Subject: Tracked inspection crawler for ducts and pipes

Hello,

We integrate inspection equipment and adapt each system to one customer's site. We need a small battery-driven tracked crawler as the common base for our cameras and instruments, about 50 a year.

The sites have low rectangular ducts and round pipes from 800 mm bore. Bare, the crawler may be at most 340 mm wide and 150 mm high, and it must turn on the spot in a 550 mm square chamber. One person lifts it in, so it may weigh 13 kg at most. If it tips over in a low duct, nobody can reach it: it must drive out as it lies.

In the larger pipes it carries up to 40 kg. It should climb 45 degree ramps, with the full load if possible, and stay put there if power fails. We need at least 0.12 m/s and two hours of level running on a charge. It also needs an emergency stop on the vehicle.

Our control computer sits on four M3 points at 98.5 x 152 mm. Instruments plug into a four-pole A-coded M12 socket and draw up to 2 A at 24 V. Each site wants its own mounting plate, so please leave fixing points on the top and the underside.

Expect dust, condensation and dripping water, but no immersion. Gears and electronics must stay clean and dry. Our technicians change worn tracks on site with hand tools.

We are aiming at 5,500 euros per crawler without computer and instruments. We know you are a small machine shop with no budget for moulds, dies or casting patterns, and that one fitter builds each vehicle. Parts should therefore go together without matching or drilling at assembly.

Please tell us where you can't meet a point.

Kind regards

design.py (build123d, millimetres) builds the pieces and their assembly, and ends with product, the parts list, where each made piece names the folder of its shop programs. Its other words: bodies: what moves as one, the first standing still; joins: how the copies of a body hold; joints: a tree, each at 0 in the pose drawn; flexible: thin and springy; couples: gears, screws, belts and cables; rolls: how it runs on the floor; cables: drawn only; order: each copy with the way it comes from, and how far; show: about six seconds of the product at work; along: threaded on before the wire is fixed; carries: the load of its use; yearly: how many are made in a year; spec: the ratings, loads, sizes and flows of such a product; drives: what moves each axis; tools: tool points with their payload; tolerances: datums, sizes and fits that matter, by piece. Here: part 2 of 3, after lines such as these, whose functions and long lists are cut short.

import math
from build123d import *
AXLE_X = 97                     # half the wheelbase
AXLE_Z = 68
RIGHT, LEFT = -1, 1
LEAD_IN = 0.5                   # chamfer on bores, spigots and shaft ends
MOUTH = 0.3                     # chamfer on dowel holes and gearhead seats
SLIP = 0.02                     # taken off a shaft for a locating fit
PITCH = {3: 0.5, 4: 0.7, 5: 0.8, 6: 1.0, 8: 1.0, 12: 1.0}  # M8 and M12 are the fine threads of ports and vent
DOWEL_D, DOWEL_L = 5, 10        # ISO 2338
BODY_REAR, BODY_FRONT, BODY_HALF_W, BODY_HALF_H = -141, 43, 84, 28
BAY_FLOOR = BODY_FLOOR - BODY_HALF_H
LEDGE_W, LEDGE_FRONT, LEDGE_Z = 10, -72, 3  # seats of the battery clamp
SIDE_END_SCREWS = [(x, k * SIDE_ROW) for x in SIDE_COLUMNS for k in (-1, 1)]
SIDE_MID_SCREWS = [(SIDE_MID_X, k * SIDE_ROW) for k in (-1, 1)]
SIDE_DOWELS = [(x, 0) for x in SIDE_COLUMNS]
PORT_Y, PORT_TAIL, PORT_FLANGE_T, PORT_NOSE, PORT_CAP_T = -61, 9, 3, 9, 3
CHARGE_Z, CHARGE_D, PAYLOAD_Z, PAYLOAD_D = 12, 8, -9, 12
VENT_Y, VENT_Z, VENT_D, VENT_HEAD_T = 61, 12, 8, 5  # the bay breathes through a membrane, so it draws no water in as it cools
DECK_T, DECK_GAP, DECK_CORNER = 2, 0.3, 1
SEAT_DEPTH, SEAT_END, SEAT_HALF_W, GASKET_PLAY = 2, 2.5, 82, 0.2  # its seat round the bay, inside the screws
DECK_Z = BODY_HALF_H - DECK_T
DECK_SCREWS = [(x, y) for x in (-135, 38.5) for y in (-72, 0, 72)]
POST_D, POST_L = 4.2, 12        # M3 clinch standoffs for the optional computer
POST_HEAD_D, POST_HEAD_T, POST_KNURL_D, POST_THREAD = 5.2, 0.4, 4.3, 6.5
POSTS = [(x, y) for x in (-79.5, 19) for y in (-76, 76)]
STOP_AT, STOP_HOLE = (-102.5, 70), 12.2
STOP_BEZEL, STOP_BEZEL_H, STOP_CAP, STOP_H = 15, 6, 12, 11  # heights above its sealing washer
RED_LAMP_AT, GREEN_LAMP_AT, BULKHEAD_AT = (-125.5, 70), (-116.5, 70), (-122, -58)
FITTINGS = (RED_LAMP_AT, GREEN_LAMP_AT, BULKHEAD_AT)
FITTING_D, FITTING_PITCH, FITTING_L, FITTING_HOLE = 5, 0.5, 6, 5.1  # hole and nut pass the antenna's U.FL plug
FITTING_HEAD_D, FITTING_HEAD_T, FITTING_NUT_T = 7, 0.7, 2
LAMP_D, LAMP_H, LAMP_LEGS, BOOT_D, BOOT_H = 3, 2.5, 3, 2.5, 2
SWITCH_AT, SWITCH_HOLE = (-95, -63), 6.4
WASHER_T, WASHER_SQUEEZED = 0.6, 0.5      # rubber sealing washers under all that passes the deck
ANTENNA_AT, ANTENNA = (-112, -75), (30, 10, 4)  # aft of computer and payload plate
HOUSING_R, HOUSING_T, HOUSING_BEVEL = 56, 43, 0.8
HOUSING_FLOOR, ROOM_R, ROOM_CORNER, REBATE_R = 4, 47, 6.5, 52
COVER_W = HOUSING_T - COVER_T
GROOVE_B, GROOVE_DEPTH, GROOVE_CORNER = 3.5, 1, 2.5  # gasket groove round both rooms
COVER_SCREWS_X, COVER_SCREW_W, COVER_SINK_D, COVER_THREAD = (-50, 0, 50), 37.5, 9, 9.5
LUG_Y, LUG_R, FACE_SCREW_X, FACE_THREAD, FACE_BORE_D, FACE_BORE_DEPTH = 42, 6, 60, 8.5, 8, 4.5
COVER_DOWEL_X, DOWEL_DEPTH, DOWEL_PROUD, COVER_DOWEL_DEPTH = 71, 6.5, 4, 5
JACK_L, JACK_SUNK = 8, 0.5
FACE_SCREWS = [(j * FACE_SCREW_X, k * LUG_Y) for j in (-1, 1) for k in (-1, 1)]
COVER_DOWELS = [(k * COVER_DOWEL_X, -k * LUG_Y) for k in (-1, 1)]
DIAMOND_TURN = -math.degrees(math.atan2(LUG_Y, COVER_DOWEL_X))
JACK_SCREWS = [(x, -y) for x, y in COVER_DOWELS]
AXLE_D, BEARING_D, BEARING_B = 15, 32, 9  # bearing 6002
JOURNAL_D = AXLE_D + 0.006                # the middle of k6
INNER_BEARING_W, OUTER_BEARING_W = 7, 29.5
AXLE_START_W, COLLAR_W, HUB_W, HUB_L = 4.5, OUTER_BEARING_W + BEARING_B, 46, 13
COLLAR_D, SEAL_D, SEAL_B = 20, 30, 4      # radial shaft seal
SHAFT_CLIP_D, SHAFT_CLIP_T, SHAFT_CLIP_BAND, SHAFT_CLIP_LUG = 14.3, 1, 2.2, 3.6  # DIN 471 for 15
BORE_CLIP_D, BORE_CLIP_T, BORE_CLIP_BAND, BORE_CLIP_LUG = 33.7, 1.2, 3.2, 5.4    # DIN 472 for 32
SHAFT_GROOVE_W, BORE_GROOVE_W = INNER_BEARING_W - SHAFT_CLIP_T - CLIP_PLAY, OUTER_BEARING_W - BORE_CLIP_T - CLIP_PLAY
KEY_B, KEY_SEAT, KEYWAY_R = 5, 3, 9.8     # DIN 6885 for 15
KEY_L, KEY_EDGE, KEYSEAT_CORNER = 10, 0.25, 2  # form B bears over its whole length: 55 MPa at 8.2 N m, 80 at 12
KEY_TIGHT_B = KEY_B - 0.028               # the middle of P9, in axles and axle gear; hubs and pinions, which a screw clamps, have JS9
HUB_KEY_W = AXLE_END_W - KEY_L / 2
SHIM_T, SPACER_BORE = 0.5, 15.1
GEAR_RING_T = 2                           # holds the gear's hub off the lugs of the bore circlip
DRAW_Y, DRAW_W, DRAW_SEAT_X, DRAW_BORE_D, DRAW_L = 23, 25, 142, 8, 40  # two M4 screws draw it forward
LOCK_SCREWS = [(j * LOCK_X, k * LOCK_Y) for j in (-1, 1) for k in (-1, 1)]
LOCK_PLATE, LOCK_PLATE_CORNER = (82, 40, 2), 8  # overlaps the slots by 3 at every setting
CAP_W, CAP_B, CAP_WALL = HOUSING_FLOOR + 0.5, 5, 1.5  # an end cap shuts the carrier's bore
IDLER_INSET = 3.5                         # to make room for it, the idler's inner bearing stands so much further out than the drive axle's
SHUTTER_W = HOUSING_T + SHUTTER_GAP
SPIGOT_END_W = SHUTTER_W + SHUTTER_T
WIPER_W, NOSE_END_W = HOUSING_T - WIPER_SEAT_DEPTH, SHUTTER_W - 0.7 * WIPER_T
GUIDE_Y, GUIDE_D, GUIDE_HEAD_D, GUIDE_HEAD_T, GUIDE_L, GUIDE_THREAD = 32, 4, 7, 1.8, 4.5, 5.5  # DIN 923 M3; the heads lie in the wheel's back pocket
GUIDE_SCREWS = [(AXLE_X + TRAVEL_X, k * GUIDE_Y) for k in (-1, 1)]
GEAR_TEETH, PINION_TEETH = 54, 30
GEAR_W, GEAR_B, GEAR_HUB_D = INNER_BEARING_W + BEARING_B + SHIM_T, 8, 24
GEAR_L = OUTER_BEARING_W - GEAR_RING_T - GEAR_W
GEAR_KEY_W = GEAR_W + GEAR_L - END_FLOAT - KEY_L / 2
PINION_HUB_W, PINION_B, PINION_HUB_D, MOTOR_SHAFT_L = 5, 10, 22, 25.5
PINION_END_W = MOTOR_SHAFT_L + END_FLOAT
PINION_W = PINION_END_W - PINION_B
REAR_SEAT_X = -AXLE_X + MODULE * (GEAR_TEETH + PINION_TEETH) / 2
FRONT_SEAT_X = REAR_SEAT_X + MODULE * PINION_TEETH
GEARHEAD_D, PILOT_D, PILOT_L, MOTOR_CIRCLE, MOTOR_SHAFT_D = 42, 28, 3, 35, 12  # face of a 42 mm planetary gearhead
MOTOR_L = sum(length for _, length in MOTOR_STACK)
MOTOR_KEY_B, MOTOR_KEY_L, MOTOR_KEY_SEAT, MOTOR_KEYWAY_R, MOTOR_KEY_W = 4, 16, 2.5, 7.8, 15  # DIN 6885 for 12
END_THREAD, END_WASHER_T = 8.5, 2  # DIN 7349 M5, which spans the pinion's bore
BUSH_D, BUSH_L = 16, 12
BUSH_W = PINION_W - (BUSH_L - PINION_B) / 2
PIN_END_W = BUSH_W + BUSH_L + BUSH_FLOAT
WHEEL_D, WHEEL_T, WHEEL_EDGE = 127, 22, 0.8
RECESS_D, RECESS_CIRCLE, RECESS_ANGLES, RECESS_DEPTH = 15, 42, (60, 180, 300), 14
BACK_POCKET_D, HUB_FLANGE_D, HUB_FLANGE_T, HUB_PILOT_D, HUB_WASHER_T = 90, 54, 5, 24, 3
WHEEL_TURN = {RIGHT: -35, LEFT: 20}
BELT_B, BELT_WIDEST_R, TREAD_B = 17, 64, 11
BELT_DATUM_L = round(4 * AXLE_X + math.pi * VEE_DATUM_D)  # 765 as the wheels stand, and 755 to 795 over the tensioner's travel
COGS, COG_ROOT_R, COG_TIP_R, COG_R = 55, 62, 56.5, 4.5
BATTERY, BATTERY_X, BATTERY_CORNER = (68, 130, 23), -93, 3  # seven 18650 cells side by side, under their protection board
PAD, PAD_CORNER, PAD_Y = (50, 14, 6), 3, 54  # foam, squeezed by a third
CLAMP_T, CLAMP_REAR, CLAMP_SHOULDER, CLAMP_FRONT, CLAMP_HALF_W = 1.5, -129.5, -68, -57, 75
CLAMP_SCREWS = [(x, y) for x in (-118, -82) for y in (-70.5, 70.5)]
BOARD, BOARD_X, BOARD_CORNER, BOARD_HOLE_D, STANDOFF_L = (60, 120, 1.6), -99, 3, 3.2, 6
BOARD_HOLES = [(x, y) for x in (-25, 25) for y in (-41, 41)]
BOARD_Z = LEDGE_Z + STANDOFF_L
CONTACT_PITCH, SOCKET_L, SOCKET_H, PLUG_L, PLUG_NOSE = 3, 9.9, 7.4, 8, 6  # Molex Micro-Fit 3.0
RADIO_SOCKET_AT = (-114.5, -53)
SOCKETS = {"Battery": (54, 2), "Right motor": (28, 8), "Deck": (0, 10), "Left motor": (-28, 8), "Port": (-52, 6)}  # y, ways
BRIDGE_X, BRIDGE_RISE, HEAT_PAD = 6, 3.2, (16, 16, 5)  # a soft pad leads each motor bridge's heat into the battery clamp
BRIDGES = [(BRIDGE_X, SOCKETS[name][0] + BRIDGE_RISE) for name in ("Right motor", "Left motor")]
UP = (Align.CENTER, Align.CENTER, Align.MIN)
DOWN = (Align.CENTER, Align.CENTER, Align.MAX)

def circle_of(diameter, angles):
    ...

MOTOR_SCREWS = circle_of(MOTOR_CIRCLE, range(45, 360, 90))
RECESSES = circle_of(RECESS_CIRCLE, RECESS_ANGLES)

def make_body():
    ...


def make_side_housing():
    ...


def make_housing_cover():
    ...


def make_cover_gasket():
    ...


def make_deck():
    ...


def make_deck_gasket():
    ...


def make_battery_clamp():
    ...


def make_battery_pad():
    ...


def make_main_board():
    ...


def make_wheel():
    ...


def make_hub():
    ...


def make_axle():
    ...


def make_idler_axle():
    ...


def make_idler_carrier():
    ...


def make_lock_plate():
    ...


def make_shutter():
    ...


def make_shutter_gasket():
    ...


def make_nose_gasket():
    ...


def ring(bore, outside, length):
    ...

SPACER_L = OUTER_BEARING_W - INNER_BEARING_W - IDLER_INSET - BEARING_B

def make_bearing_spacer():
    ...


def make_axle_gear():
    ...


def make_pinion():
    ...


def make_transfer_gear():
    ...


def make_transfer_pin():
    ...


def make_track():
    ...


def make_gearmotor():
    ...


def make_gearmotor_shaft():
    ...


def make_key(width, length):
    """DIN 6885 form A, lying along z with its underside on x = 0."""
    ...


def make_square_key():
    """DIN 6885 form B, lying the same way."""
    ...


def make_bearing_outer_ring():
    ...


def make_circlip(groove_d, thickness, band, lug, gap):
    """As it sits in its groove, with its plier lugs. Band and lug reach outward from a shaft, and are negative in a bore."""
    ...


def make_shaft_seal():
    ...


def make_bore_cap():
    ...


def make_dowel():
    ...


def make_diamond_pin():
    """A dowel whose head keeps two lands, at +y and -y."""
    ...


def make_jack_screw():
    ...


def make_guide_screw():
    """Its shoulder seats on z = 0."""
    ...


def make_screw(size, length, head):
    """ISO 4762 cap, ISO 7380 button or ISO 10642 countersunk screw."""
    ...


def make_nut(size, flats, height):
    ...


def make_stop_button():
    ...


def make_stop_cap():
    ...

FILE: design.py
def make_main_switch():
    with BuildPart() as switch:
        Box(13, 10, 10, align=DOWN)
        Cylinder(6 / 2, 7, align=UP)
        with GridLocations(4.7, 0, 2, 1):
            Box(0.8, 2, 14, align=DOWN)
        with Locations(Pos(0, 0, 6) * Rot(0, 8, 0)):
            Cone(1.2, 1.5, 9, align=UP)
    return switch.part


PORT_MOUTH = PORT_FLANGE_T + PORT_NOSE
PORT_THREAD = PORT_NOSE - 2


def port_shell(size, nose_d):
    """Tail thread, hexagon flange and nose, with z = 0 on the wall."""
    with BuildPart() as shell:
        with BuildSketch():
            RegularPolygon((size + 4) / 2, 6, major_radius=False)
        extrude(amount=PORT_FLANGE_T)
        Cylinder(size / 2, PORT_TAIL, align=DOWN)
        Cylinder(nose_d / 2, PORT_MOUTH, align=UP)
    return shell.part


def make_charge_port():
    with BuildPart() as port:
        add(port_shell(CHARGE_D, CHARGE_D))
        with BuildSketch(Plane.XY.offset(PORT_MOUTH)):
            Circle(5.6 / 2)
            with Locations(*circle_of(3.4, (0, 90, 180))):
                Circle(1 / 2, mode=Mode.SUBTRACT)
        extrude(amount=-PORT_THREAD, mode=Mode.SUBTRACT)
    return port.part


def make_charge_cap():
    with BuildPart() as cap:
        Cylinder((CHARGE_D + 3) / 2, PORT_THREAD, align=DOWN)
        Hole(CHARGE_D / 2)
        Cylinder((CHARGE_D + 3) / 2, PORT_CAP_T, align=UP)
        chamfer(cap.edges().group_by(Axis.Z)[-1], LEAD_IN)
    return cap.part


def make_payload_port():
    with BuildPart() as port:
        add(port_shell(PAYLOAD_D, PAYLOAD_D + 3))
        with BuildSketch(Plane.XY.offset(PORT_MOUTH)):
            Circle(PAYLOAD_D / 2)
            Circle(8 / 2, mode=Mode.SUBTRACT)
            with Locations(*circle_of(5, range(45, 360, 90))):
                Circle(1.2 / 2)
        extrude(amount=-PORT_NOSE, mode=Mode.SUBTRACT)
    return port.part


def make_payload_cap():
    with BuildPart() as cap:
        Cylinder(PAYLOAD_D / 2, PORT_THREAD, align=DOWN)
        Hole(8.6 / 2)
        Cylinder((PAYLOAD_D + 3) / 2, PORT_CAP_T, align=UP)
        chamfer(cap.edges().group_by(Axis.Z)[-1], LEAD_IN)
    return cap.part


def make_vent():
    with BuildPart() as vent:
        with BuildSketch():
            RegularPolygon((VENT_D + 4) / 2, 6, major_radius=False)
        extrude(amount=VENT_HEAD_T)
        chamfer(vent.edges().group_by(Axis.Z)[-1], LEAD_IN)
        Cylinder(VENT_D / 2, PORT_TAIL, align=DOWN)
        Cylinder(VENT_D / 4, PORT_TAIL, align=DOWN, mode=Mode.SUBTRACT)  # up to the membrane
        with Locations((0, 0, VENT_HEAD_T / 2)):
            Box(3, 2 * VENT_D, 1, mode=Mode.SUBTRACT)  # air slots over it
    return vent.part


def make_heat_pad():
    with BuildPart() as pad:
        Box(*HEAT_PAD, align=UP)
    return pad.part


def make_lamp():
    with BuildPart() as lamp:
        Cylinder(LAMP_D / 2, LAMP_H, align=UP)
        fillet(lamp.edges().group_by(Axis.Z)[-1], 1.4)
    return lamp.part


def fitting():
    """Head and threaded body, with z = 0 on the sealing washer."""
    with BuildPart() as part:
        Cylinder(FITTING_HEAD_D / 2, FITTING_HEAD_T, align=UP)
        chamfer(part.edges().group_by(Axis.Z)[-1], MOUTH)
        Cylinder(FITTING_D / 2, FITTING_L, align=DOWN)
    return part.part


def make_lamp_holder():
    with BuildPart() as holder:
        add(fitting())
        Cylinder((LAMP_D + 0.1) / 2, FITTING_HEAD_T, align=UP, mode=Mode.SUBTRACT)  # the LED, in its potting
        with GridLocations(2.5, 0, 2, 1):
            Box(0.5, 0.5, FITTING_L + LAMP_LEGS, align=DOWN)
    return holder.part


def make_bulkhead():
    with BuildPart() as bulkhead:
        add(fitting())
        Cylinder(BOOT_D / 2, BOOT_H, align=UP)
    return bulkhead.part


def make_post(length, thread_depth):
    with BuildPart() as post:
        Cylinder(POST_D / 2, length, align=UP)
        Cylinder(POST_KNURL_D / 2, CLAMP_T, align=UP)
        Cylinder(POST_HEAD_D / 2, POST_HEAD_T, align=DOWN)
        with Locations((0, 0, length)):
            Cylinder(3 / 2, thread_depth, align=DOWN, mode=Mode.SUBTRACT)
    return post.part


def make_antenna():
    with BuildPart() as antenna:
        with BuildSketch():
            RectangleRounded(*ANTENNA[:2], 2)
        extrude(amount=ANTENNA[2])
        chamfer(antenna.edges().group_by(Axis.Z)[-1], LEAD_IN)
    return antenna.part


def make_battery():
    with BuildPart() as battery:
        with BuildSketch():
            RectangleRounded(*BATTERY[:2], BATTERY_CORNER)
        extrude(amount=BATTERY[2])
    return battery.part


def socket_width(ways):
    return CONTACT_PITCH * ways / 2 + 3.6


def make_socket(ways):
    """Right-angle header, its mouth at x = 0 facing +x."""
    with BuildPart() as socket:
        Box(SOCKET_L, socket_width(ways), SOCKET_H, align=(Align.MAX, Align.CENTER, Align.MIN))
        with Locations((0, 0, SOCKET_H / 2)):
            Box(PLUG_NOSE, socket_width(ways) - 3, SOCKET_H - 2, align=(Align.MAX, Align.CENTER, Align.CENTER), mode=Mode.SUBTRACT)
        with Locations((-2, 0, SOCKET_H)):
            Box(1.5, 1.5, 1.2, align=UP)  # catch for the plug's latch
    return socket.part


def make_plug(ways):
    with BuildPart() as plug:
        Box(PLUG_L, socket_width(ways) - 3, SOCKET_H, align=(Align.MIN, Align.CENTER, Align.MIN))
        with Locations((0, 0, SOCKET_H / 2)):
            Box(PLUG_NOSE, socket_width(ways) - 3, SOCKET_H - 2, align=(Align.MAX, Align.CENTER, Align.CENTER))
        with Locations((PLUG_L / 2, 0, SOCKET_H)):
            Box(PLUG_L - 2, 3, 1.5, align=UP)  # thumb latch
    return plug.part


# ======== Places

SIDES = (RIGHT, LEFT)
BODY = Pos(0, 0, AXLE_Z)
FLIP = Rot(180, 0, 0)
HALF_TOOTH = 180 / PINION_TEETH


def on_side(side, x=0, y=0, w=0):
    """A place on a side housing, with z pointing outward."""
    return BODY * Pos(0, side * BODY_HALF_W, 0) * Rot(-90 * side, 0, 0) * Pos(x, y, w)


def on_deck(at, height=0):
    return BODY * Pos(*at, BODY_HALF_H + height)


def on_board(x, y, height=BOARD[2]):
    return BODY * Pos(BOARD_X + x, y, BOARD_Z + height)


def on_front(z, out=0, y=PORT_Y):
    return BODY * Pos(BODY_FRONT + out, y, z) * Rot(0, 90, 0)


def at_socket(name):
    return on_board(BOARD[0] / 2, SOCKETS[name][0])


DRIVE_AXLES = [on_side(side, -AXLE_X) for side in SIDES]
IDLER_AXLES = [on_side(side, AXLE_X) * Rot(0, 0, WHEEL_TURN[side]) for side in SIDES]
AXLES = DRIVE_AXLES + IDLER_AXLES
MOTORS = [on_side(RIGHT, REAR_SEAT_X), on_side(LEFT, FRONT_SEAT_X)]
PINIONS = [MOTORS[0] * Rot(0, 0, HALF_TOOTH), MOTORS[1]]
TRANSFER = on_side(LEFT, REAR_SEAT_X)
CARRIERS = [on_side(side, AXLE_X) for side in SIDES]

if __name__ == "__main__":
    housing, cover, cover_gasket, track = make_side_housing(), make_housing_cover(), make_cover_gasket(), make_track()
    wheel, hub, axle, axle_gear, pinion = make_wheel(), make_hub(), make_axle(), make_axle_gear(), make_pinion()
    carrier, lock_plate, spacer, idler_axle, bore_cap = make_idler_carrier(), make_lock_plate(), make_bearing_spacer(), make_idler_axle(), make_bore_cap()
    shutter, shutter_gasket, nose_gasket, guide_screw = make_shutter(), make_shutter_gasket(), make_nose_gasket(), make_guide_screw()
    gearmotor, gearmotor_shaft = make_gearmotor(), make_gearmotor_shaft()
    inner_ring, outer_ring, seal = ring(AXLE_D, 20.4, BEARING_B), make_bearing_outer_ring(), make_shaft_seal()
    shaft_clip = make_circlip(SHAFT_CLIP_D, SHAFT_CLIP_T, SHAFT_CLIP_BAND, SHAFT_CLIP_LUG, 2)
    bore_clip = make_circlip(BORE_CLIP_D, BORE_CLIP_T, -BORE_CLIP_BAND, -BORE_CLIP_LUG, 8)
    axle_key, motor_key = make_square_key(), make_key(MOTOR_KEY_B, MOTOR_KEY_L)
    dowel, diamond_pin, jack_screw, gear_ring, heat_pad = make_dowel(), make_diamond_pin(), make_jack_screw(), ring(AXLE_D, COLLAR_D, GEAR_RING_T), make_heat_pad()
    shim, end_washer, hub_washer, pad = ring(AXLE_D, COLLAR_D, SHIM_T), ring(5.3, 15, END_WASHER_T), ring(6.4, 17, HUB_WASHER_T), make_battery_pad()
    m3x6, m3x8, m5x8, m4x12_sunk = make_screw(3, 6, "button"), make_screw(3, 8, "button"), make_screw(5, 8, "button"), make_screw(4, 12, "sunk")
    m4x12, m5x12, m6x12 = make_screw(4, 12, "cap"), make_screw(5, 12, "cap"), make_screw(6, 12, "cap")
    m5x16, draw_screw = make_screw(5, 16, "button"), make_screw(4, DRAW_L, "cap")
    post, standoff, lamp, lamp_holder = make_post(POST_L, POST_THREAD), make_post(STANDOFF_L, STANDOFF_L + POST_HEAD_T), make_lamp(), make_lamp_holder()
    fitting_seal, fitting_nut = ring(FITTING_D, FITTING_HEAD_D, WASHER_T), make_nut(FITTING_D, FITTING_HEAD_D, FITTING_NUT_T)
    motor_socket, motor_plug = make_socket(SOCKETS["Left motor"][1]), make_plug(SOCKETS["Left motor"][1])
    wheel_face_w = HUB_W + WHEEL_T
    inner_bearings = [place * Pos(0, 0, INNER_BEARING_W + inset) for places, inset in ((DRIVE_AXLES, 0), (IDLER_AXLES, IDLER_INSET)) for place in places]
    bearings = [place * Pos(0, 0, OUTER_BEARING_W) for place in AXLES] + inner_bearings
    seals = [place * Pos(0, 0, mouth - SEAL_B) for places, mouth in ((DRIVE_AXLES, HOUSING_T), (IDLER_AXLES, SPIGOT_END_W)) for place in places]
    gear_ends = [*[place * Pos(0, 0, PINION_END_W) for place in PINIONS], TRANSFER * Pos(0, 0, PIN_END_W)]

    assembly = Compound(children=[
        BODY * make_body(),  # Body-1
        *[on_side(s) * housing for s in SIDES],  # Side housing
        *[on_side(s, w=COVER_W) * cover for s in SIDES],  # Housing cover
        *[on_side(s, w=COVER_W - GROOVE_DEPTH) * cover_gasket for s in SIDES],  # Cover gasket
        *[on_side(s, x, y, HOUSING_FLOOR - DOWEL_L) * dowel for s in SIDES for x, y in SIDE_DOWELS],  # Body dowel
        *[on_side(s, *COVER_DOWELS[0], COVER_W + DOWEL_PROUD - DOWEL_L) * dowel for s in SIDES],  # Cover dowel
        *[on_side(s, *COVER_DOWELS[1], COVER_W + DOWEL_PROUD - DOWEL_L) * Rot(0, 0, DIAMOND_TURN) * diamond_pin for s in SIDES],  # Diamond pin
        *[on_side(s, x, y, HOUSING_T - FACE_BORE_DEPTH) * m4x12 for s in SIDES for x, y in FACE_SCREWS],  # Face screw, thread lock
        *[on_side(s, x, y, HOUSING_T - JACK_SUNK) * jack_screw for s in SIDES for x, y in JACK_SCREWS],  # Jack screw, thread lock
        *[on_side(s, x, y, HOUSING_FLOOR) * m5x12 for s in SIDES for x, y in SIDE_END_SCREWS + SIDE_MID_SCREWS],  # Housing screw, thread lock
        *[on_side(s, x, k * HOUSING_R, COVER_SCREW_W) * Rot(-90 * k, 0, 0) * m4x12_sunk for s in SIDES for k in (1, -1) for x in COVER_SCREWS_X],  # Cover screw, thread lock

        *[place * gearmotor for place in MOTORS],  # Gearmotor
        *[place * gearmotor_shaft for place in PINIONS],  # Gearmotor shaft
        *[place * Pos(x, y, HOUSING_FLOOR) * m4x12 for place in (*MOTORS, TRANSFER) for x, y in MOTOR_SCREWS],  # Seat screw, thread lock
        *[place * Pos(MOTOR_SHAFT_D / 2 - MOTOR_KEY_SEAT, 0, MOTOR_KEY_W) * motor_key for place in PINIONS],  # Pinion key
        *[place * Pos(0, 0, PINION_W) * pinion for place in PINIONS],  # Pinion
        TRANSFER * make_transfer_pin(),  # Transfer pin-1
        TRANSFER * Pos(0, 0, PINION_W) * Rot(0, 0, HALF_TOOTH) * make_transfer_gear(),  # Transfer gear-1
        TRANSFER * Pos(0, 0, BUSH_W) * ring(MOTOR_SHAFT_D, BUSH_D, BUSH_L),  # Transfer bush-1
        *[place * end_washer for place in gear_ends],  # End washer
        *[place * Pos(0, 0, END_WASHER_T) * m5x8 for place in gear_ends],  # End screw, thread lock

        *[place * carrier for place in CARRIERS],  # Idler carrier
        *[place * FLIP * lock_plate for place in CARRIERS],  # Lock plate
        *[place * FLIP * Pos(x, y, LOCK_PLATE[2]) * m5x16 for place in CARRIERS for x, y in LOCK_SCREWS],  # Lock screw, thread lock
        *[on_side(s, DRAW_SEAT_X, k * DRAW_Y, DRAW_W) * Rot(0, 90, 0) * draw_screw for s in SIDES for k in (-1, 1)],  # Draw screw, thread lock
        *[place * Pos(0, 0, CAP_W) * bore_cap for place in CARRIERS],  # Bore cap
        *[place * Pos(0, 0, NOSE_END_W) * nose_gasket for place in CARRIERS],  # Nose gasket
        *[on_side(s, w=WIPER_W) * shutter_gasket for s in SIDES],  # Shutter gasket
        *[place * Pos(0, 0, SHUTTER_W) * shutter for place in CARRIERS],  # Shutter
        *[on_side(s, x, y, HOUSING_T) * guide_screw for s in SIDES for x, y in GUIDE_SCREWS],  # Shutter screw, thread lock
        *[place * axle for place in DRIVE_AXLES],  # Axle
        *[place * idler_axle for place in IDLER_AXLES],  # Idler axle
        *[place * outer_ring for place in bearings],  # Bearing outer ring
        *[place * inner_ring for place in bearings],  # Bearing inner ring
        *[place * Pos(0, 0, OUTER_BEARING_W - BORE_CLIP_T) * bore_clip for place in AXLES],  # Bore circlip
        *[place * Pos(0, 0, -SHAFT_CLIP_T) * shaft_clip for place in inner_bearings],  # Axle circlip
        *[place * seal for place in seals],  # Shaft seal
        *[place * Pos(0, 0, GEAR_W) * axle_gear for place in DRIVE_AXLES],  # Axle gear
        *[place * Pos(0, 0, GEAR_W - SHIM_T) * shim for place in DRIVE_AXLES],  # Gear shim
        *[place * Pos(0, 0, GEAR_W + GEAR_L) * gear_ring for place in DRIVE_AXLES],  # Gear spacer
        *[place * Pos(AXLE_D / 2 - KEY_SEAT, 0, GEAR_KEY_W) * axle_key for place in DRIVE_AXLES],  # Gear key
        *[place * Pos(0, 0, OUTER_BEARING_W - SPACER_L) * spacer for place in IDLER_AXLES],  # Bearing spacer

        *[place * Pos(AXLE_D / 2 - KEY_SEAT, 0, HUB_KEY_W) * axle_key for place in AXLES],  # Hub key
        *[place * Pos(0, 0, HUB_W) * hub for place in AXLES],  # Hub
        *[place * Pos(0, 0, HUB_W) * wheel for place in AXLES],  # Wheel
        *[place * Pos(x, y, wheel_face_w - RECESS_DEPTH) * m5x8 for place in AXLES for x, y in RECESSES],  # Hub screw, thread lock
        *[place * Pos(0, 0, HUB_W + HUB_L) * hub_washer for place in AXLES],  # Wheel washer
        *[place * Pos(0, 0, HUB_W + HUB_L + HUB_WASHER_T) * m6x12 for place in AXLES],  # Wheel screw, thread lock
        *[on_side(s, w=HUB_W + WHEEL_T / 2) * track for s in SIDES],  # Track belt

        BODY * Pos(BATTERY_X, 0, BAY_FLOOR) * make_battery(),  # Battery-1
        *[BODY * Pos(BATTERY_X, s * PAD_Y, LEDGE_Z - PAD[2]) * pad for s in SIDES],  # Battery pad
        BODY * Pos(0, 0, LEDGE_Z) * make_battery_clamp(),  # Battery clamp-1
        *[BODY * Pos(x, y, LEDGE_Z + CLAMP_T) * m3x6 for x, y in CLAMP_SCREWS],  # Clamp screw, thread lock
        *[on_board(x, y, -STANDOFF_L) * standoff for x, y in BOARD_HOLES],  # Board standoff
        *[on_board(x, y, CLAMP_T - STANDOFF_L) * heat_pad for x, y in BRIDGES],  # Thermal pad
        on_board(0, 0, 0) * make_main_board(),  # Main board-1
        *[on_board(x, y) * m3x6 for x, y in BOARD_HOLES],  # Board screw, thread lock
        at_socket("Battery") * make_socket(SOCKETS["Battery"][1]),  # Battery socket-1
        at_socket("Battery") * make_plug(SOCKETS["Battery"][1]),  # Battery plug-1
        at_socket("Deck") * make_socket(SOCKETS["Deck"][1]),  # Deck socket-1
        at_socket("Deck") * make_plug(SOCKETS["Deck"][1]),  # Deck plug-1
        *[at_socket(name) * motor_socket for name in ("Right motor", "Left motor")],  # Motor socket
        *[at_socket(name) * motor_plug for name in ("Right motor", "Left motor")],  # Motor plug
        at_socket("Port") * make_socket(SOCKETS["Port"][1]),  # Port socket-1
        at_socket("Port") * make_plug(SOCKETS["Port"][1]),  # Port plug-1
        on_front(CHARGE_Z) * make_charge_port(),  # Charge connector-1
        on_front(CHARGE_Z, PORT_MOUTH) * make_charge_cap(),  # Charge cap-1
        on_front(PAYLOAD_Z) * make_payload_port(),  # Payload connector-1
        on_front(PAYLOAD_Z, PORT_MOUTH) * make_payload_cap(),  # Payload cap-1
        on_front(VENT_Z, y=VENT_Y) * make_vent(),  # Vent-1

        BODY * Pos(0, 0, DECK_Z - SEAT_DEPTH) * make_deck_gasket(),  # Deck gasket-1
        BODY * Pos(0, 0, DECK_Z) * make_deck(),  # Deck-1
        *[on_deck(at) * m3x8 for at in DECK_SCREWS],  # Deck screw, thread lock
        *[on_deck(at, -DECK_T) * post for at in POSTS],  # Computer post
        on_deck(STOP_AT) * ring(12, STOP_BEZEL, WASHER_T),  # Stop button seal-1
        on_deck(STOP_AT, WASHER_SQUEEZED) * make_stop_button(),  # Stop button-1
        on_deck(STOP_AT, WASHER_SQUEEZED) * make_stop_cap(),  # Stop button cap-1
        on_deck(STOP_AT, -DECK_T) * FLIP * make_nut(12, 14, 2.5),  # Stop button nut-1
        *[on_deck(at) * fitting_seal for at in FITTINGS],  # Fitting seal
        *[on_deck(at, -DECK_T) * FLIP * fitting_nut for at in FITTINGS],  # Fitting nut
        on_deck(RED_LAMP_AT, WASHER_SQUEEZED) * lamp_holder,  # Red lamp holder-1
        on_deck(RED_LAMP_AT, WASHER_SQUEEZED) * lamp,  # Red lamp-1
        on_deck(GREEN_LAMP_AT, WASHER_SQUEEZED) * lamp_holder,  # Green lamp holder-1
        on_deck(GREEN_LAMP_AT, WASHER_SQUEEZED) * lamp,  # Green lamp-1
        on_deck(SWITCH_AT, -DECK_T) * FLIP * ring(6, 10, WASHER_T),  # Main switch seal-1
        on_deck(SWITCH_AT, -DECK_T - WASHER_SQUEEZED) * make_main_switch(),  # Main switch-1
        on_deck(SWITCH_AT) * make_nut(6, 8, 1.6),  # Main switch nut-1
        on_deck(BULKHEAD_AT, WASHER_SQUEEZED) * make_bulkhead(),  # Antenna bulkhead-1
        on_deck(ANTENNA_AT) * make_antenna(),  # Antenna-1
    ])


# ======== Product

def copies(piece, first, last):
    return [f"{piece}-{n}" for n in range(first, last + 1)]


def nth(piece, n, each):
    """The n-th set of so many copies."""
    return copies(piece, (n - 1) * each + 1, n * each)


def xyz(place):
    return [round(v, 3) for v in place.position]


def made(folder, material, finish):
    return {"folder": folder, "material": material, "finish": finish}


def thread(male, d, pitch, start, end, at=(0, 0)):
    return {"male": male, "d": d, "pitch": pitch, "from": [*at, start], "to": [*at, end]}


def fit(at, size, **more):
    """A round face of a fit, by a point on its skin or, with d, on its axis."""
    return {"at": list(at), "size": size, "ra": 0.8, **more}


def flank(at, within):
    return {"at": list(at), "place": within}


def drawing(datums, *features):
    return {"general": "ISO 2768-mK", "datums": [list(at) for at in datums], "features": list(features)}


def placed(at, d, within):
    """A hole or a round end that is held in position only."""
    return {"at": list(at), "d": d, "position": within}


def key_flanks(x, width, z):
    """Both flanks of a keyway: P9 or JS9, about the width as drawn."""
    return [flank((x, k * width / 2, z), 0.007) for k in (-1, 1)]


def axle_drawing(inset, keys_w):
    journal = (-JOURNAL_D / 2, 0, GEAR_KEY_W)
    return drawing([(-(AXLE_D + COLLAR_D) / 4 + LEAD_IN, 0, COLLAR_W), journal], fit(journal, "js6"), fit((-(AXLE_D - SLIP) / 2, 0, HUB_KEY_W), "js7"),
                   fit((-COLLAR_D / 2, 0, HOUSING_T), "h11"), flank((-(AXLE_D + SHAFT_CLIP_D) / 4, 0, SHAFT_GROOVE_W + inset), 0.05),
                   *[face for w in keys_w for face in key_flanks((AXLE_D - KEY_SEAT) / 2, KEY_TIGHT_B, w)])


def axle_bore_fits(x, shift):
    """Bearing seat, seal seat and the far flank of the circlip's groove."""
    return [fit((x, 0, COLLAR_W - BEARING_B / 2 - shift), "H7", d=BEARING_D), fit((x, 0, HOUSING_T - SEAL_B / 2 - shift), "H8", d=SEAL_D),
            flank((x + (BEARING_D + BORE_CLIP_D) / 4, 0, BORE_GROOVE_W - shift), 0.05), flank((x + (BEARING_D + SEAL_D) / 4, 0, COLLAR_W - shift), 0.05)]


def put(names, way, travel):
    return {"put": [names] if isinstance(names, str) else names, "from": list(way), "travel": travel}


def bearing(n):
    return [f"Bearing outer ring-{n}", f"Bearing inner ring-{n}"]


def axle_copy(n):
    return f"Axle-{n}" if n <= 2 else f"Idler axle-{n - 2}"


def turning_with_axle(n):
    between = [f"Axle gear-{n}", f"Gear key-{n}", f"Gear shim-{n}", f"Gear spacer-{n}"] if n <= 2 else [f"Bearing spacer-{n - 2}"]
    return [axle_copy(n), *(f"{piece}-{n}" for piece in ("Wheel", "Hub", "Hub key", "Wheel washer", "Wheel screw, thread lock", "Axle circlip", "Bearing inner ring")),
            f"Bearing inner ring-{n + 4}", *nth("Hub screw, thread lock", n, 3), *between]


def turning_with_pinion(n):
    return [f"{piece}-{n}" for piece in ("Pinion", "Gearmotor shaft", "Pinion key", "End washer", "End screw, thread lock")]


def key_way(place):
    """The way that a keyseat looks."""
    return [round(v, 4) for v in place.x_axis.direction]

def side_steps(n, side):
    """Builds one side onto the body."""
    out, inward, idler, name = (0, side, 0), (0, -side, 0), n + 2, "right" if side == RIGHT else "left"
    cover_screws = nth("Cover screw, thread lock", n, 6)

    def axle_in(carrier, a):
        return [{"put": [carrier]}, put(bearing(a), inward, 40), put(f"Bore circlip-{a}", inward, 30), put(f"Shaft seal-{a}", out, 10), put(axle_copy(a), out, 45)]

    def axle_closed(a):
        return [put(bearing(a + 4), inward, 20), put(f"Axle circlip-{a}", inward, 10)]

    transfer_pin = [put("Transfer pin-1", inward, 30), put(nth("Seat screw, thread lock", 3, 4), out, 50)]
    transfer_gear = [{"group": "transfer gear", "steps": [{"put": ["Transfer gear-1"]}, put("Transfer bush-1", out, 15)]},
                     put("@transfer gear", out, 40), put("End washer-3", out, 25), put("End screw, thread lock-3", out, 30)]
    return [
        put(nth("Body dowel", n, 2), out, 10),
        {"group": f"{name} housing", "steps": [
            {"put": [f"Side housing-{n}"]}, put([f"Cover dowel-{n}", f"Diamond pin-{n}"], out, 20),
            put([f"Gearmotor-{n}", f"Gearmotor shaft-{n}"], inward, 30), put(nth("Seat screw, thread lock", n, 4), out, 55),
            {"put": [f"Pinion key-{n}"], "path": [[5 * v for v in key_way(PINIONS[n - 1])], [0, side * 40, 0]]},
            *(transfer_pin if side == LEFT else [])]},
        # Flange sealant goes between body and housing, round the motor windows and screws
        put(f"@{name} housing", out, MOTOR_L + 10), put(nth("Housing screw, thread lock", n, 6), out, 55),
        put(f"Pinion-{n}", out, 45), put(f"End washer-{n}", out, 25), put(f"End screw, thread lock-{n}", out, 30),
        *(transfer_gear if side == LEFT else []),
        {"group": f"{name} idler", "steps": [*axle_in(f"Idler carrier-{n}", idler), put(f"Bearing spacer-{n}", inward, 30), *axle_closed(idler),
                                             put(f"Bore cap-{n}", inward, 10)]},
        # Slide, draw screws and the lock plate's face are greased
        put(f"@{name} idler", out, 45), put(f"Lock plate-{n}", inward, 10), put(nth("Lock screw, thread lock", n, 4), inward, 25),
        put(nth("Draw screw, thread lock", n, 2), FORE, DRAW_L + 15),
        put(f"Cover gasket-{n}", out, 15),
        {"group": f"{name} cover", "steps": [
            *axle_in(f"Housing cover-{n}", n), put(f"Gear spacer-{n}", inward, 30), {"put": [f"Gear key-{n}"], "path": [[3.2, 0, 0], [0, -side * 30, 0]]},
            put(f"Axle gear-{n}", inward, 30), put(f"Gear shim-{n}", inward, 20), *axle_closed(n), put(nth("Jack screw, thread lock", n, 2), out, 15)]},
        # The cover slides onto its two pins, and the face screws clamp it on its ledge. The screws in the rim follow in opposite pairs, at 0.8 N m only.
        put(f"@{name} cover", out, 45), put(nth("Face screw, thread lock", n, 4), out, 25),
        *[put(cover_screws[k + row], (0, 0, way * side), 15) for k in range(3) for row, way in ((0, -1), (3, 1))],
        put([f"Nose gasket-{n}", f"Shutter gasket-{n}"], out, 20), put(f"Shutter-{n}", out, 20), put(nth("Shutter screw, thread lock", n, 2), out, 15),
        *[put(f"Hub key-{a}", key_way(AXLES[a - 1]), 10) for a in (n, idler)],
        put([f"Hub-{n}", f"Hub-{idler}"], out, 15),
        put([f"Wheel washer-{n}", f"Wheel washer-{idler}"], out, 10), put([f"Wheel screw, thread lock-{n}", f"Wheel screw, thread lock-{idler}"], out, 25),
        # The endless belt is looped over both wheels with the idler slid aft, then drawn to 150 N a strand and locked
        {"group": f"{name} track", "steps": [{"put": [f"Wheel-{n}", f"Wheel-{idler}"]}, {"put": [f"Track belt-{n}"], "in_place": "wound"}]},
        put(f"@{name} track", out, 25), put(nth("Hub screw, thread lock", n, 3) + nth("Hub screw, thread lock", idler, 3), out, 25)]


def cable(d, finish, *points):
    """Points (x, y, z) from axle height, each with its heading."""
    return {"d": d, "finish": finish, "through": [["frame", [x, y, z + AXLE_Z], list(way)] for (x, y, z), way in points]}


ABOVE, BELOW, FORE, AFT, PORT, STARBOARD = (0, 0, 1), (0, 0, -1), (1, 0, 0), (-1, 0, 0), (0, 1, 0), (0, -1, 0)
PLUG_X, PLUG_Z, UNDER_DECK = BOARD_X + BOARD[0] / 2 + PLUG_L, BOARD_Z + BOARD[2] + SOCKET_H / 2, DECK_Z - 2.5
MOTOR_TAIL, PORT_X = MOTOR_L - BODY_HALF_W, BODY_FRONT - PORT_TAIL
FITTING_TOP, FITTING_FOOT = BODY_HALF_H + WASHER_SQUEEZED, BODY_HALF_H + WASHER_SQUEEZED - FITTING_L
VALLEY_X, COAX_Z = (REAR_SEAT_X + FRONT_SEAT_X) / 2, BOARD_Z + BOARD[2] + 4.5


def deck_leads(column, lane, terminal, gap, finishes):
    """Two wires from one column of the deck plug: up, back over the board, along a lane to the side, and to two terminals under the deck."""
    y, (x_end, y_end, z_end) = column * CONTACT_PITCH, terminal
    side = math.copysign(1, y_end)
    wires = []
    for k, finish in zip((-1, 1), finishes):
        low, high, x = PLUG_Z + k * CONTACT_PITCH / 2, DECK_Z - 2 - k * 0.7, k * gap / 2
        wires.append(cable(1.2, finish, ((PLUG_X, y, low), FORE), ((PLUG_X + (high - low) / 2, y, (low + high) / 2), ABOVE), ((PLUG_X, y, high), AFT), ((lane + 8, y, high), AFT),
                           ((lane + x, y + side * 10, high), (0, side, 0)), ((lane + x, side * 36, high), (0, side, 0)), ((x_end + x, y_end, z_end), (0, side, 0))))
    return wires


ALUMINIUM, SHEET, STAINLESS, GEAR_STEEL = "aluminium 6061-T6", "aluminium 5052-H32", "stainless steel 303", "alloy steel 42CrMo4"
STAINLESS_SHEET = "stainless steel 304"
# The gear steel is bought hardened and tempered, and the gears run in grease.
GEARMOTOR = "planetary gearmotor 42 mm, 81:1, 15 N m, with brushed DC motor 24 V 40 W 3300 rpm, suppression capacitors, spring-applied brake 24 V 0.2 N m and Hall encoder"
STOP_BUTTON = "latching stop button, square 15 mm, sealed to IP65, normally closed, 30 V 3 A"
LAMP = "panel indicator M5 x 0.5, potted to IP67, with a {} 3 mm LED and no resistor"
AXLE_KEY = {"bought": f"parallel key DIN 6885 B {KEY_B} x {KEY_B} x {KEY_L}", "material": "steel C45", "finish": "steel", "grams": 2}
FITTING_THREAD = {"threads": [thread(True, FITTING_D, FITTING_PITCH, 0, -FITTING_L)]}
STEEL_SCREW, NICKEL_BRASS = {"finish": "stainless steel"}, {"material": "brass", "finish": "nickel"}

product = {
    "name": "ANATROLLER tracked pipe and duct inspection robot",
    "yearly": 50,
    "pieces": {
        "Body": made("body", ALUMINIUM, "anodised aluminium"),
        "Side housing": made("side_housing", ALUMINIUM, "anodised aluminium"),
        "Housing cover": made("housing_cover", ALUMINIUM, "anodised aluminium"),
        "Wheel": made("wheel", ALUMINIUM, "anodised aluminium"),
        "Idler carrier": made("idler_carrier", ALUMINIUM, "anodised aluminium"),
        "Lock plate": made("lock_plate", STAINLESS_SHEET, "stainless steel"),
        "Shutter": made("shutter", SHEET, "anodised aluminium"),
        "Axle": made("axle", STAINLESS, "stainless steel"),
        "Idler axle": made("idler_axle", STAINLESS, "stainless steel"),
        "Hub": made("hub", STAINLESS, "stainless steel"),
        "Bearing spacer": made("bearing_spacer", STAINLESS, "stainless steel"),
        "Axle gear": made("axle_gear", GEAR_STEEL, "blackened steel"),
        "Pinion": made("pinion", GEAR_STEEL, "blackened steel"),
        "Transfer gear": made("transfer_gear", GEAR_STEEL, "blackened steel"),
        "Transfer pin": made("transfer_pin", GEAR_STEEL, "blackened steel"),
        "Deck": made("deck", SHEET, "#3d4669 paint"),
        "Battery clamp": made("battery_clamp", SHEET, "aluminium"),
        "Deck gasket": made("deck_gasket", "foam", "black foam"),
        "Cover gasket": made("cover_gasket", "foam", "black foam"),
        "Shutter gasket": made("shutter_gasket", "foam", "black foam"),
        "Nose gasket": made("nose_gasket", "foam", "black foam"),
        "Battery pad": made("battery_pad", "foam", "black foam"),
        "Main board": made("main_board", "FR4", "green"),
        # The belt is lower than a plain B belt (17 x 11). Its cogs stand 8 off the groove's root, and a plain B belt would stand 4.5 off.
        # At 150 N a strand and a friction of 0.3, the wedge passes 16 N m.
        "Track belt": {"bought": f"low cogged V-belt {BELT_B} x {BELT_WIDEST_R - COG_TIP_R} mm for section B grooves, datum length {BELT_DATUM_L} mm, with {AXLE_Z - BELT_WIDEST_R} mm red rubber tread",
                       "material": "rubber", "finish": "#7e222c rubber", "inside": "black rubber", "grams": 150},
        "Gearmotor": {"bought": GEARMOTOR, "material": "steel", "finish": "zinc steel", "grams": 650, "threads": [thread(False, 4, PITCH[4], 0, -10, at) for at in MOTOR_SCREWS]},
        "Gearmotor shaft": {"bought": GEARMOTOR, "material": "steel", "finish": "steel", "grams": 50, "threads": [thread(False, 5, PITCH[5], MOTOR_SHAFT_L, MOTOR_SHAFT_L - END_THREAD)]},
        "Bearing outer ring": {"bought": "BEARING 6002"},
        "Bearing inner ring": {"bought": "BEARING 6002"},
        "Transfer bush": {"bought": "sintered bronze bush ISO 2795 12 x 16 x 12", "material": "sintered bronze", "finish": "bronze", "grams": 7},
        "Shaft seal": {"bought": f"radial shaft seal {COLLAR_D} x {SEAL_D} x {SEAL_B} NBR", "material": "rubber NBR", "finish": "black rubber", "grams": 3},
        "Bore cap": {"bought": f"bore end cap {BEARING_D} x {CAP_B}, NBR on a steel cup", "material": "rubber NBR", "finish": "black rubber", "grams": 6},
        "Axle circlip": {"bought": "circlip DIN 471 15 x 1", "material": "spring steel", "finish": "blackened steel", "grams": 0.7, "flexible": True},
        "Bore circlip": {"bought": "circlip DIN 472 32 x 1.2", "material": "spring steel", "finish": "blackened steel", "grams": 2.2, "flexible": True},
        "Gear shim": {"bought": "shim ring 15 x 20 x 0.5", "material": "steel", "finish": "steel", "grams": 0.5},
        "Gear spacer": {"bought": "ground spacer ring 15 x 20 x 2", "material": "steel", "finish": "steel", "grams": 2.2},
        "Gear key": AXLE_KEY,
        "Hub key": AXLE_KEY,
        "Pinion key": {"bought": "parallel key DIN 6885 A 4 x 4 x 16", "material": "steel C45", "finish": "steel", "grams": 1.9},
        "Body dowel": {"bought": "ISO2338 5x10"},
        "Cover dowel": {"bought": "ISO2338 5x10"},
        "Diamond pin": {"bought": f"diamond locating pin {DOWEL_D} m6 x {DOWEL_L}, straight, head {DOWEL_PROUD} long", "material": "stainless steel 420", "finish": "stainless steel", "grams": 1.3},
        "Housing screw, thread lock": {"bought": "ISO4762 M5x12", **STEEL_SCREW},
        "Cover screw, thread lock": {"bought": "ISO10642 M4x12", **STEEL_SCREW},
        "Seat screw, thread lock": {"bought": "ISO4762 M4x12", **STEEL_SCREW},
        "Face screw, thread lock": {"bought": "ISO4762 M4x12", **STEEL_SCREW},
        "Jack screw, thread lock": {"bought": f"ISO4026 M4x{JACK_L}", **STEEL_SCREW},
        "Shutter screw, thread lock": {"bought": "shoulder screw DIN 923 M3 x 2", "material": STAINLESS, **STEEL_SCREW, "grams": 0.9, "threads": [thread(True, 3, PITCH[3], 0, -GUIDE_L)]},
        "Lock screw, thread lock": {"bought": "ISO7380 M5x16", **STEEL_SCREW},
        "Draw screw, thread lock": {"bought": f"socket cap screw M4 x {DRAW_L}, fully threaded", "material": STAINLESS_SHEET, **STEEL_SCREW, "grams": 4,
                                    "threads": [thread(True, 4, PITCH[4], 0, -DRAW_L)]},
        "End screw, thread lock": {"bought": "ISO7380 M5x8", **STEEL_SCREW},
        "End washer": {"bought": "thick washer DIN 7349 M5", "material": "stainless steel 304", "finish": "stainless steel", "grams": 2.4},
        "Hub screw, thread lock": {"bought": "ISO7380 M5x8", **STEEL_SCREW},
        "Wheel screw, thread lock": {"bought": "ISO4762 M6x12", "finish": "blackened steel"},
        "Wheel washer": {"bought": "hardened washer DIN 6340 6.4 x 17 x 3", "material": "steel C45", "finish": "blackened steel", "grams": 4.6},
        "Clamp screw, thread lock": {"bought": "ISO7380 M3x6", **STEEL_SCREW},
        "Board screw, thread lock": {"bought": "ISO7380 M3x6", **STEEL_SCREW},
        "Deck screw, thread lock": {"bought": "ISO7380 M3x8", **STEEL_SCREW},
        "Board standoff": {"bought": f"self-clinching standoff with head and knurled collar, M3 x {STANDOFF_L}, through", "material": STAINLESS, **STEEL_SCREW, "grams": 0.4,
                           "threads": [thread(False, 3, PITCH[3], STANDOFF_L, 0)]},
        "Computer post": {"bought": f"self-clinching standoff with head and knurled collar, M3 x {POST_L}, blind", "material": STAINLESS, **STEEL_SCREW, "grams": 1,
                          "threads": [thread(False, 3, PITCH[3], POST_L, POST_L - POST_THREAD)]},
        "Battery": {"bought": "Li-ion battery pack 24 V 3.5 Ah, 7 cells 18650, 10 A, with protection board and thermistor, its plug pinned 1 minus (black), 2 plus (red)",
                    "material": "PVC", "finish": "#2a5caa plastic", "grams": 380},
        **{f"{name} {half}": {"bought": f"Micro-Fit 3.0 connector, {ways} ways, keyed, {amps} A", "material": "PA6", "finish": "black plastic", "grams": 0.2 * ways + 0.5}
           for name, ways, amps in (("Battery", SOCKETS["Battery"][1], 8), ("Deck", SOCKETS["Deck"][1], 5), ("Motor", SOCKETS["Left motor"][1], 5), ("Port", SOCKETS["Port"][1], 5))
           for half in ("socket", "plug")},
        "Stop button": {"bought": STOP_BUTTON, "material": "PA6", "finish": "black plastic", "grams": 4, "threads": [thread(True, 12, 0.75, 0, -8)]},
        "Stop button cap": {"bought": STOP_BUTTON, "material": "PC", "finish": "#f0231a plastic", "grams": 1},
        "Stop button nut": {"bought": "panel nut M12 x 0.75", "material": "brass", "finish": "nickel", "grams": 1.2, "threads": [thread(False, 12, 0.75, 0, 2.5)]},
        "Main switch": {"bought": "toggle switch, single pole, sealed to IP67, 30 V 6 A", "material": "PA6", "finish": "chrome", "grams": 5, "threads": [thread(True, 6, 0.75, 0, 7)]},
        "Main switch nut": {"bought": "panel nut M6 x 0.75", "material": "brass", "finish": "nickel", "grams": 0.4, "threads": [thread(False, 6, 0.75, 0, 1.6)]},
        "Stop button seal": {"bought": f"sealing washer 12 x {STOP_BEZEL} x {WASHER_T}", "material": "rubber NBR", "finish": "black rubber", "grams": 0.1},
        "Main switch seal": {"bought": f"sealing washer 6 x 10 x {WASHER_T}", "material": "rubber NBR", "finish": "black rubber", "grams": 0.1},
        "Charge connector": {"bought": "M8 panel connector, 3 pins, keyed, 60 V 4 A, IP67 with O-ring and leads, for the 29.4 V 1.5 A CC/CV charger", **NICKEL_BRASS, "grams": 7,
                             "threads": [thread(True, CHARGE_D, PITCH[CHARGE_D], *ends) for ends in ((0, -PORT_TAIL), (PORT_FLANGE_T, PORT_MOUTH))]},
        "Charge cap": {"bought": "sealing cap for an M8 connector, IP67", **NICKEL_BRASS, "grams": 4, "threads": [thread(False, CHARGE_D, PITCH[CHARGE_D], 0, -PORT_THREAD)]},
        "Payload connector": {"bought": "M12 panel connector, 4 contacts, female, A-coded, 60 V 4 A, IP67 with O-ring and leads", **NICKEL_BRASS, "grams": 15,
                              "threads": [thread(True, PAYLOAD_D, PITCH[PAYLOAD_D], 0, -PORT_TAIL), thread(False, PAYLOAD_D, PITCH[PAYLOAD_D], PORT_MOUTH, PORT_FLANGE_T)]},
        "Payload cap": {"bought": "sealing cap for an M12 connector, IP67", **NICKEL_BRASS, "grams": 7, "threads": [thread(True, PAYLOAD_D, PITCH[PAYLOAD_D], 0, -PORT_THREAD)]},
        "Vent": {"bought": "pressure-equalising vent M8 x 1, ePTFE membrane, IP67 with O-ring", "material": "PA6", "finish": "black plastic", "grams": 1.2,
                 "threads": [thread(True, VENT_D, PITCH[VENT_D], 0, -PORT_TAIL)]},
        "Thermal pad": {"bought": "thermal gap pad 16 x 16 x 5, 3 W/m K, self-adhesive", "material": "silicone", "finish": "grey rubber", "grams": 3.5},
        "Red lamp": {"bought": LAMP.format("red"), "material": "PC", "finish": "#d81818 plastic", "grams": 0.1},
        "Green lamp": {"bought": LAMP.format("green"), "material": "PC", "finish": "#35b08a plastic", "grams": 0.1},
        **{f"{colour.capitalize()} lamp holder": {"bought": LAMP.format(colour), "material": "PA6", "finish": "black plastic", "grams": 0.3, **FITTING_THREAD} for colour in ("red", "green")},
        "Antenna bulkhead": {"bought": "coaxial bulkhead M5 x 0.5, potted onto the antenna's lead, IP67", "material": "PA6", "finish": "black plastic", "grams": 0.3, **FITTING_THREAD},
        "Fitting seal": {"bought": f"sealing washer {FITTING_D} x {FITTING_HEAD_D} x {WASHER_T}", "material": "rubber NBR", "finish": "black rubber", "grams": 0.1},
        "Fitting nut": {"bought": "panel nut M5 x 0.5", **NICKEL_BRASS, "grams": 0.4, "threads": [thread(False, FITTING_D, FITTING_PITCH, 0, FITTING_NUT_T)]},
        "Antenna": {"bought": "self-adhesive on-metal antenna 2.4 GHz with U.FL lead", "material": "ABS", "finish": "black plastic", "grams": 3},
    },
    # The belts circulate, and each idler carrier is set by its draw screws and then locked; both stand with the frame
    "bodies": {
        "frame": ["Body-1"],
        "right drive wheel": turning_with_axle(1), "left drive wheel": turning_with_axle(2),
        "right idler wheel": turning_with_axle(3), "left idler wheel": turning_with_axle(4),
        "right pinion": turning_with_pinion(1), "left pinion": turning_with_pinion(2),
        "transfer gear": ["Transfer gear-1", "Transfer bush-1"],
    },
    "joins": [
        *[[name, "Body-1", "press"] for name in copies("Body dowel", 1, 4)],
        *[[f"{pin}-{n}", f"Side housing-{n}", "press"] for n in (1, 2) for pin in ("Cover dowel", "Diamond pin")],
        *[[f"Bearing inner ring-{n + k}", axle_copy(n), "press"] for n in range(1, 5) for k in (0, 4)],
        # Seals, caps and bush are sold oversize for an H7 or H8 bore, and are drawn as fitted
        *[[f"Shaft seal-{n}", carrier, "press"] for n, carrier in enumerate(copies("Housing cover", 1, 2) + copies("Idler carrier", 1, 2), 1)],
        *[[f"Bore cap-{n}", f"Idler carrier-{n}", "press"] for n in (1, 2)],
        ["Transfer bush-1", "Transfer gear-1", "press"],
        *[[name, "Battery clamp-1", "press"] for name in copies("Board standoff", 1, 4)],
        *[[name, "Deck-1", "press"] for name in copies("Computer post", 1, 4)],
        # Each LED comes potted in its holder
        *[[f"{colour} lamp-1", f"{colour} lamp holder-1", "glue"] for colour in ("Red", "Green")],
        # These are self-adhesive
        ["Antenna-1", "Deck-1", "glue"], ["Deck gasket-1", "Body-1", "glue"], *[[name, "Battery clamp-1", "glue"] for name in copies("Battery pad", 1, 2) + copies("Thermal pad", 1, 2)],
        *[[f"{gasket}-{n}", f"{seat}-{n}", "glue"] for gasket, seat in (("Shutter gasket", "Housing cover"), ("Nose gasket", "Idler carrier")) for n in (1, 2)],
        *[[name, "Main board-1", "solder"] for name in ("Battery socket-1", "Deck socket-1", "Port socket-1", "Motor socket-1", "Motor socket-2")],
    ],
    "joints": [
        {"name": name, "type": "hinge", "on": "frame", "moves": name, "at": xyz(place * Pos(0, 0, w)), "axis": [0, 1, 0]}
        for name, place, w in (("right drive wheel", AXLES[0], OUTER_BEARING_W), ("left drive wheel", AXLES[1], OUTER_BEARING_W),
                               ("right idler wheel", AXLES[2], OUTER_BEARING_W), ("left idler wheel", AXLES[3], OUTER_BEARING_W),
                               ("right pinion", PINIONS[0], 0), ("left pinion", PINIONS[1], 0), ("transfer gear", TRANSFER, GEAR_KEY_W))],
    "couples": [
        {"follows": "right pinion", "drive": "right drive wheel", "ratio": -GEAR_TEETH / PINION_TEETH, "between": ["Pinion-1", "Axle gear-1"]},
        {"follows": "transfer gear", "drive": "left drive wheel", "ratio": -GEAR_TEETH / PINION_TEETH, "between": ["Transfer gear-1", "Axle gear-2"]},
        {"follows": "left pinion", "drive": "transfer gear", "ratio": -1, "between": ["Pinion-2", "Transfer gear-1"]},
        {"follows": "right idler wheel", "drive": "right drive wheel", "between": ["Wheel-3", "Wheel-1"], "belt": "Track belt-1"},
        {"follows": "left idler wheel", "drive": "left drive wheel", "between": ["Wheel-4", "Wheel-2"], "belt": "Track belt-2"},
    ],
    # The motor's lasting 0.116 N m at 3300 rpm, through 146:1 at 68%, gives 11.5 N m and 22.6 rpm; the bridges' heat lowers this to 8.2 N m. The brake holds 29 N m.
    "drives": [{"joint": f"{name} drive wheel", "by": [f"Gearmotor-{n}", f"Gearmotor shaft-{n}"], "rated": 8.2, "peak": 12, "speed": 135, "brake": True}
               for n, name in ((1, "right"), (2, "left"))],
    # The wheels run inside the belts, and only the belts touch the floor
    "rolls": {"along": [1, 0, 0], "wheels": [["right drive wheel", "Wheel-1"], ["left drive wheel", "Wheel-2"], ["right idler wheel", "Wheel-3"], ["left idler wheel", "Wheel-4"]]},
    # The payload's plate bridges both housings and is screwed to them
    "tools": [{"on": "Deck-1", "at": xyz(on_deck((0, 0))), "payload_kg": 40}],
    "carries": [{"on": ["Side housing-1", "Side housing-2"], "newtons": 400}],
    # Pack rail: 24 V (21 to 29.4) from the battery, 8 A fuse, by two 0.75 mm2 leads: black to circuit 1, the plug's lower cavity, and red to circuit 2, the upper.
    # Charge line: the M8 port takes only the robot's own 29.4 V 1.5 A CC/CV charger, and joins the pack rail through a 2 A fuse and a diode. The pack's board reads its thermistor.
    # Switched rail: 24 V, 2.6 A, through a 5 A fuse and the main switch. It feeds the payload rail and the control rail.
    # Payload rail: 24 V, 2 A, 3 A fuse, to the M12 port, which also carries the controller's serial link (3.3 V) to a computer, camera or tool. Both ports have 0.34 mm2 cores.
    # Control rail: 24 V, 0.6 A, 1 A fuse. It feeds the stop button and the 5 V converter (1 A): encoders, red lamp, and 3.3 V for controller and tilt sensor.
    # Safe rail: 24 V, 0.4 A, through the stop button. It feeds the stop relay's coil and both brakes (0.2 A each); each has a MOSFET that the controller must hold on.
    #   The controller reads this rail too, and switches the bridges off when it drops. Above 24 V it chops the brakes' MOSFETs at 2 kHz, so that the coils get a mean of 24 V.
    # Motor rail: 24 V, 4.8 A at most, through the stop relay (6 A), which closes once 470 ohms from the safe rail have charged its capacitors.
    #   It feeds the green lamp and one DRV8871 bridge for each motor (2.3 A at peak, limited to 2.4).
    # One lead serves each motor (two cores of 0.34 mm2) with its brake and encoder (six of 0.08). Each deck part has two 0.34 mm2 wires to the deck plug.
    # The antenna's coaxial lead passes the deck in its potted bulkhead, and clips onto the radio module. It and the deck's wires are long enough to tilt the deck up and unplug it.
    "cables": [
        cable(4, "grey rubber", ((REAR_SEAT_X, MOTOR_TAIL, 5), PORT), ((REAR_SEAT_X + 12, MOTOR_TAIL + 13, 11), (0.88, 0, 0.47)), ((VALLEY_X + 1, MOTOR_TAIL, 18), STARBOARD),
              ((VALLEY_X + 1, 46, 19), STARBOARD), ((REAR_SEAT_X, SOCKETS["Right motor"][0], UNDER_DECK), AFT), ((PLUG_X, SOCKETS["Right motor"][0], PLUG_Z), AFT)),
        cable(4, "grey rubber", ((FRONT_SEAT_X, -MOTOR_TAIL, 5), STARBOARD), ((FRONT_SEAT_X - 12, -MOTOR_TAIL - 13, 11), (-0.88, 0, 0.47)), ((VALLEY_X - 1, -MOTOR_TAIL, 18), PORT),
              ((VALLEY_X - 1, -46, 19), PORT), ((REAR_SEAT_X, SOCKETS["Left motor"][0], UNDER_DECK), AFT), ((PLUG_X, SOCKETS["Left motor"][0], PLUG_Z), AFT)),
        *[cable(2, finish, ((BATTERY_X + BATTERY[0] / 2, y, -4), FORE), ((PLUG_X + 10, y, 5), ABOVE), ((PLUG_X, SOCKETS["Battery"][0], z), AFT))
          for finish, y, z in (("black rubber", 57.5, PLUG_Z - CONTACT_PITCH / 2), ("red rubber", 55, PLUG_Z + CONTACT_PITCH / 2))],
        *deck_leads(2, STOP_AT[0], (STOP_AT[0], STOP_AT[1] - 1, BODY_HALF_H - 14), 5, ("red rubber", "yellow rubber")),
        *deck_leads(1, GREEN_LAMP_AT[0], (*GREEN_LAMP_AT, FITTING_FOOT - 2), 2.5, ("black rubber", "green rubber")),
        *deck_leads(0, RED_LAMP_AT[0], (*RED_LAMP_AT, FITTING_FOOT - 2), 2.5, ("black rubber", "orange rubber")),
        *deck_leads(-2, SWITCH_AT[0], (SWITCH_AT[0], SWITCH_AT[1] + 1, DECK_Z - 13), 4.7, ("red rubber", "red rubber")),
        cable(2.5, "black rubber", ((PORT_X, PORT_Y, CHARGE_Z), AFT), ((FRONT_SEAT_X - 6, PORT_Y + 3, UNDER_DECK), AFT), ((REAR_SEAT_X, PORT_Y + 6, UNDER_DECK), AFT),
              ((PLUG_X, SOCKETS["Port"][0] + CONTACT_PITCH, PLUG_Z), AFT)),
        cable(3.5, "black rubber", ((PORT_X, PORT_Y, PAYLOAD_Z), AFT), ((PORT_X - 13, PORT_Y - 6, 6), ABOVE), ((FRONT_SEAT_X - 6, PORT_Y - 6, UNDER_DECK), AFT),
              ((REAR_SEAT_X, PORT_Y, UNDER_DECK), AFT), ((PLUG_X, SOCKETS["Port"][0] - CONTACT_PITCH / 2, PLUG_Z), AFT)),
        cable(1.4, "black rubber", ((*RADIO_SOCKET_AT, COAX_Z - 1), PORT), ((RADIO_SOCKET_AT[0], -32, COAX_Z), PORT), ((RADIO_SOCKET_AT[0] - 5, -27, COAX_Z), AFT),
              ((RADIO_SOCKET_AT[0] - 10, -32, COAX_Z), STARBOARD), ((BULKHEAD_AT[0], BULKHEAD_AT[1] + 8, COAX_Z), STARBOARD), ((*BULKHEAD_AT, FITTING_FOOT), ABOVE)),
        cable(1.4, "black rubber", ((*BULKHEAD_AT, FITTING_TOP + BOOT_H), ABOVE), ((BULKHEAD_AT[0] + 10, BULKHEAD_AT[1], BODY_HALF_H + 11), FORE),
              ((ANTENNA_AT[0] + 8, BULKHEAD_AT[1] - 5, BODY_HALF_H + 7), (0, -0.6, -0.8)), ((ANTENNA_AT[0] + 8, ANTENNA_AT[1] + ANTENNA[1] / 2, BODY_HALF_H + 2), STARBOARD)),
    ],
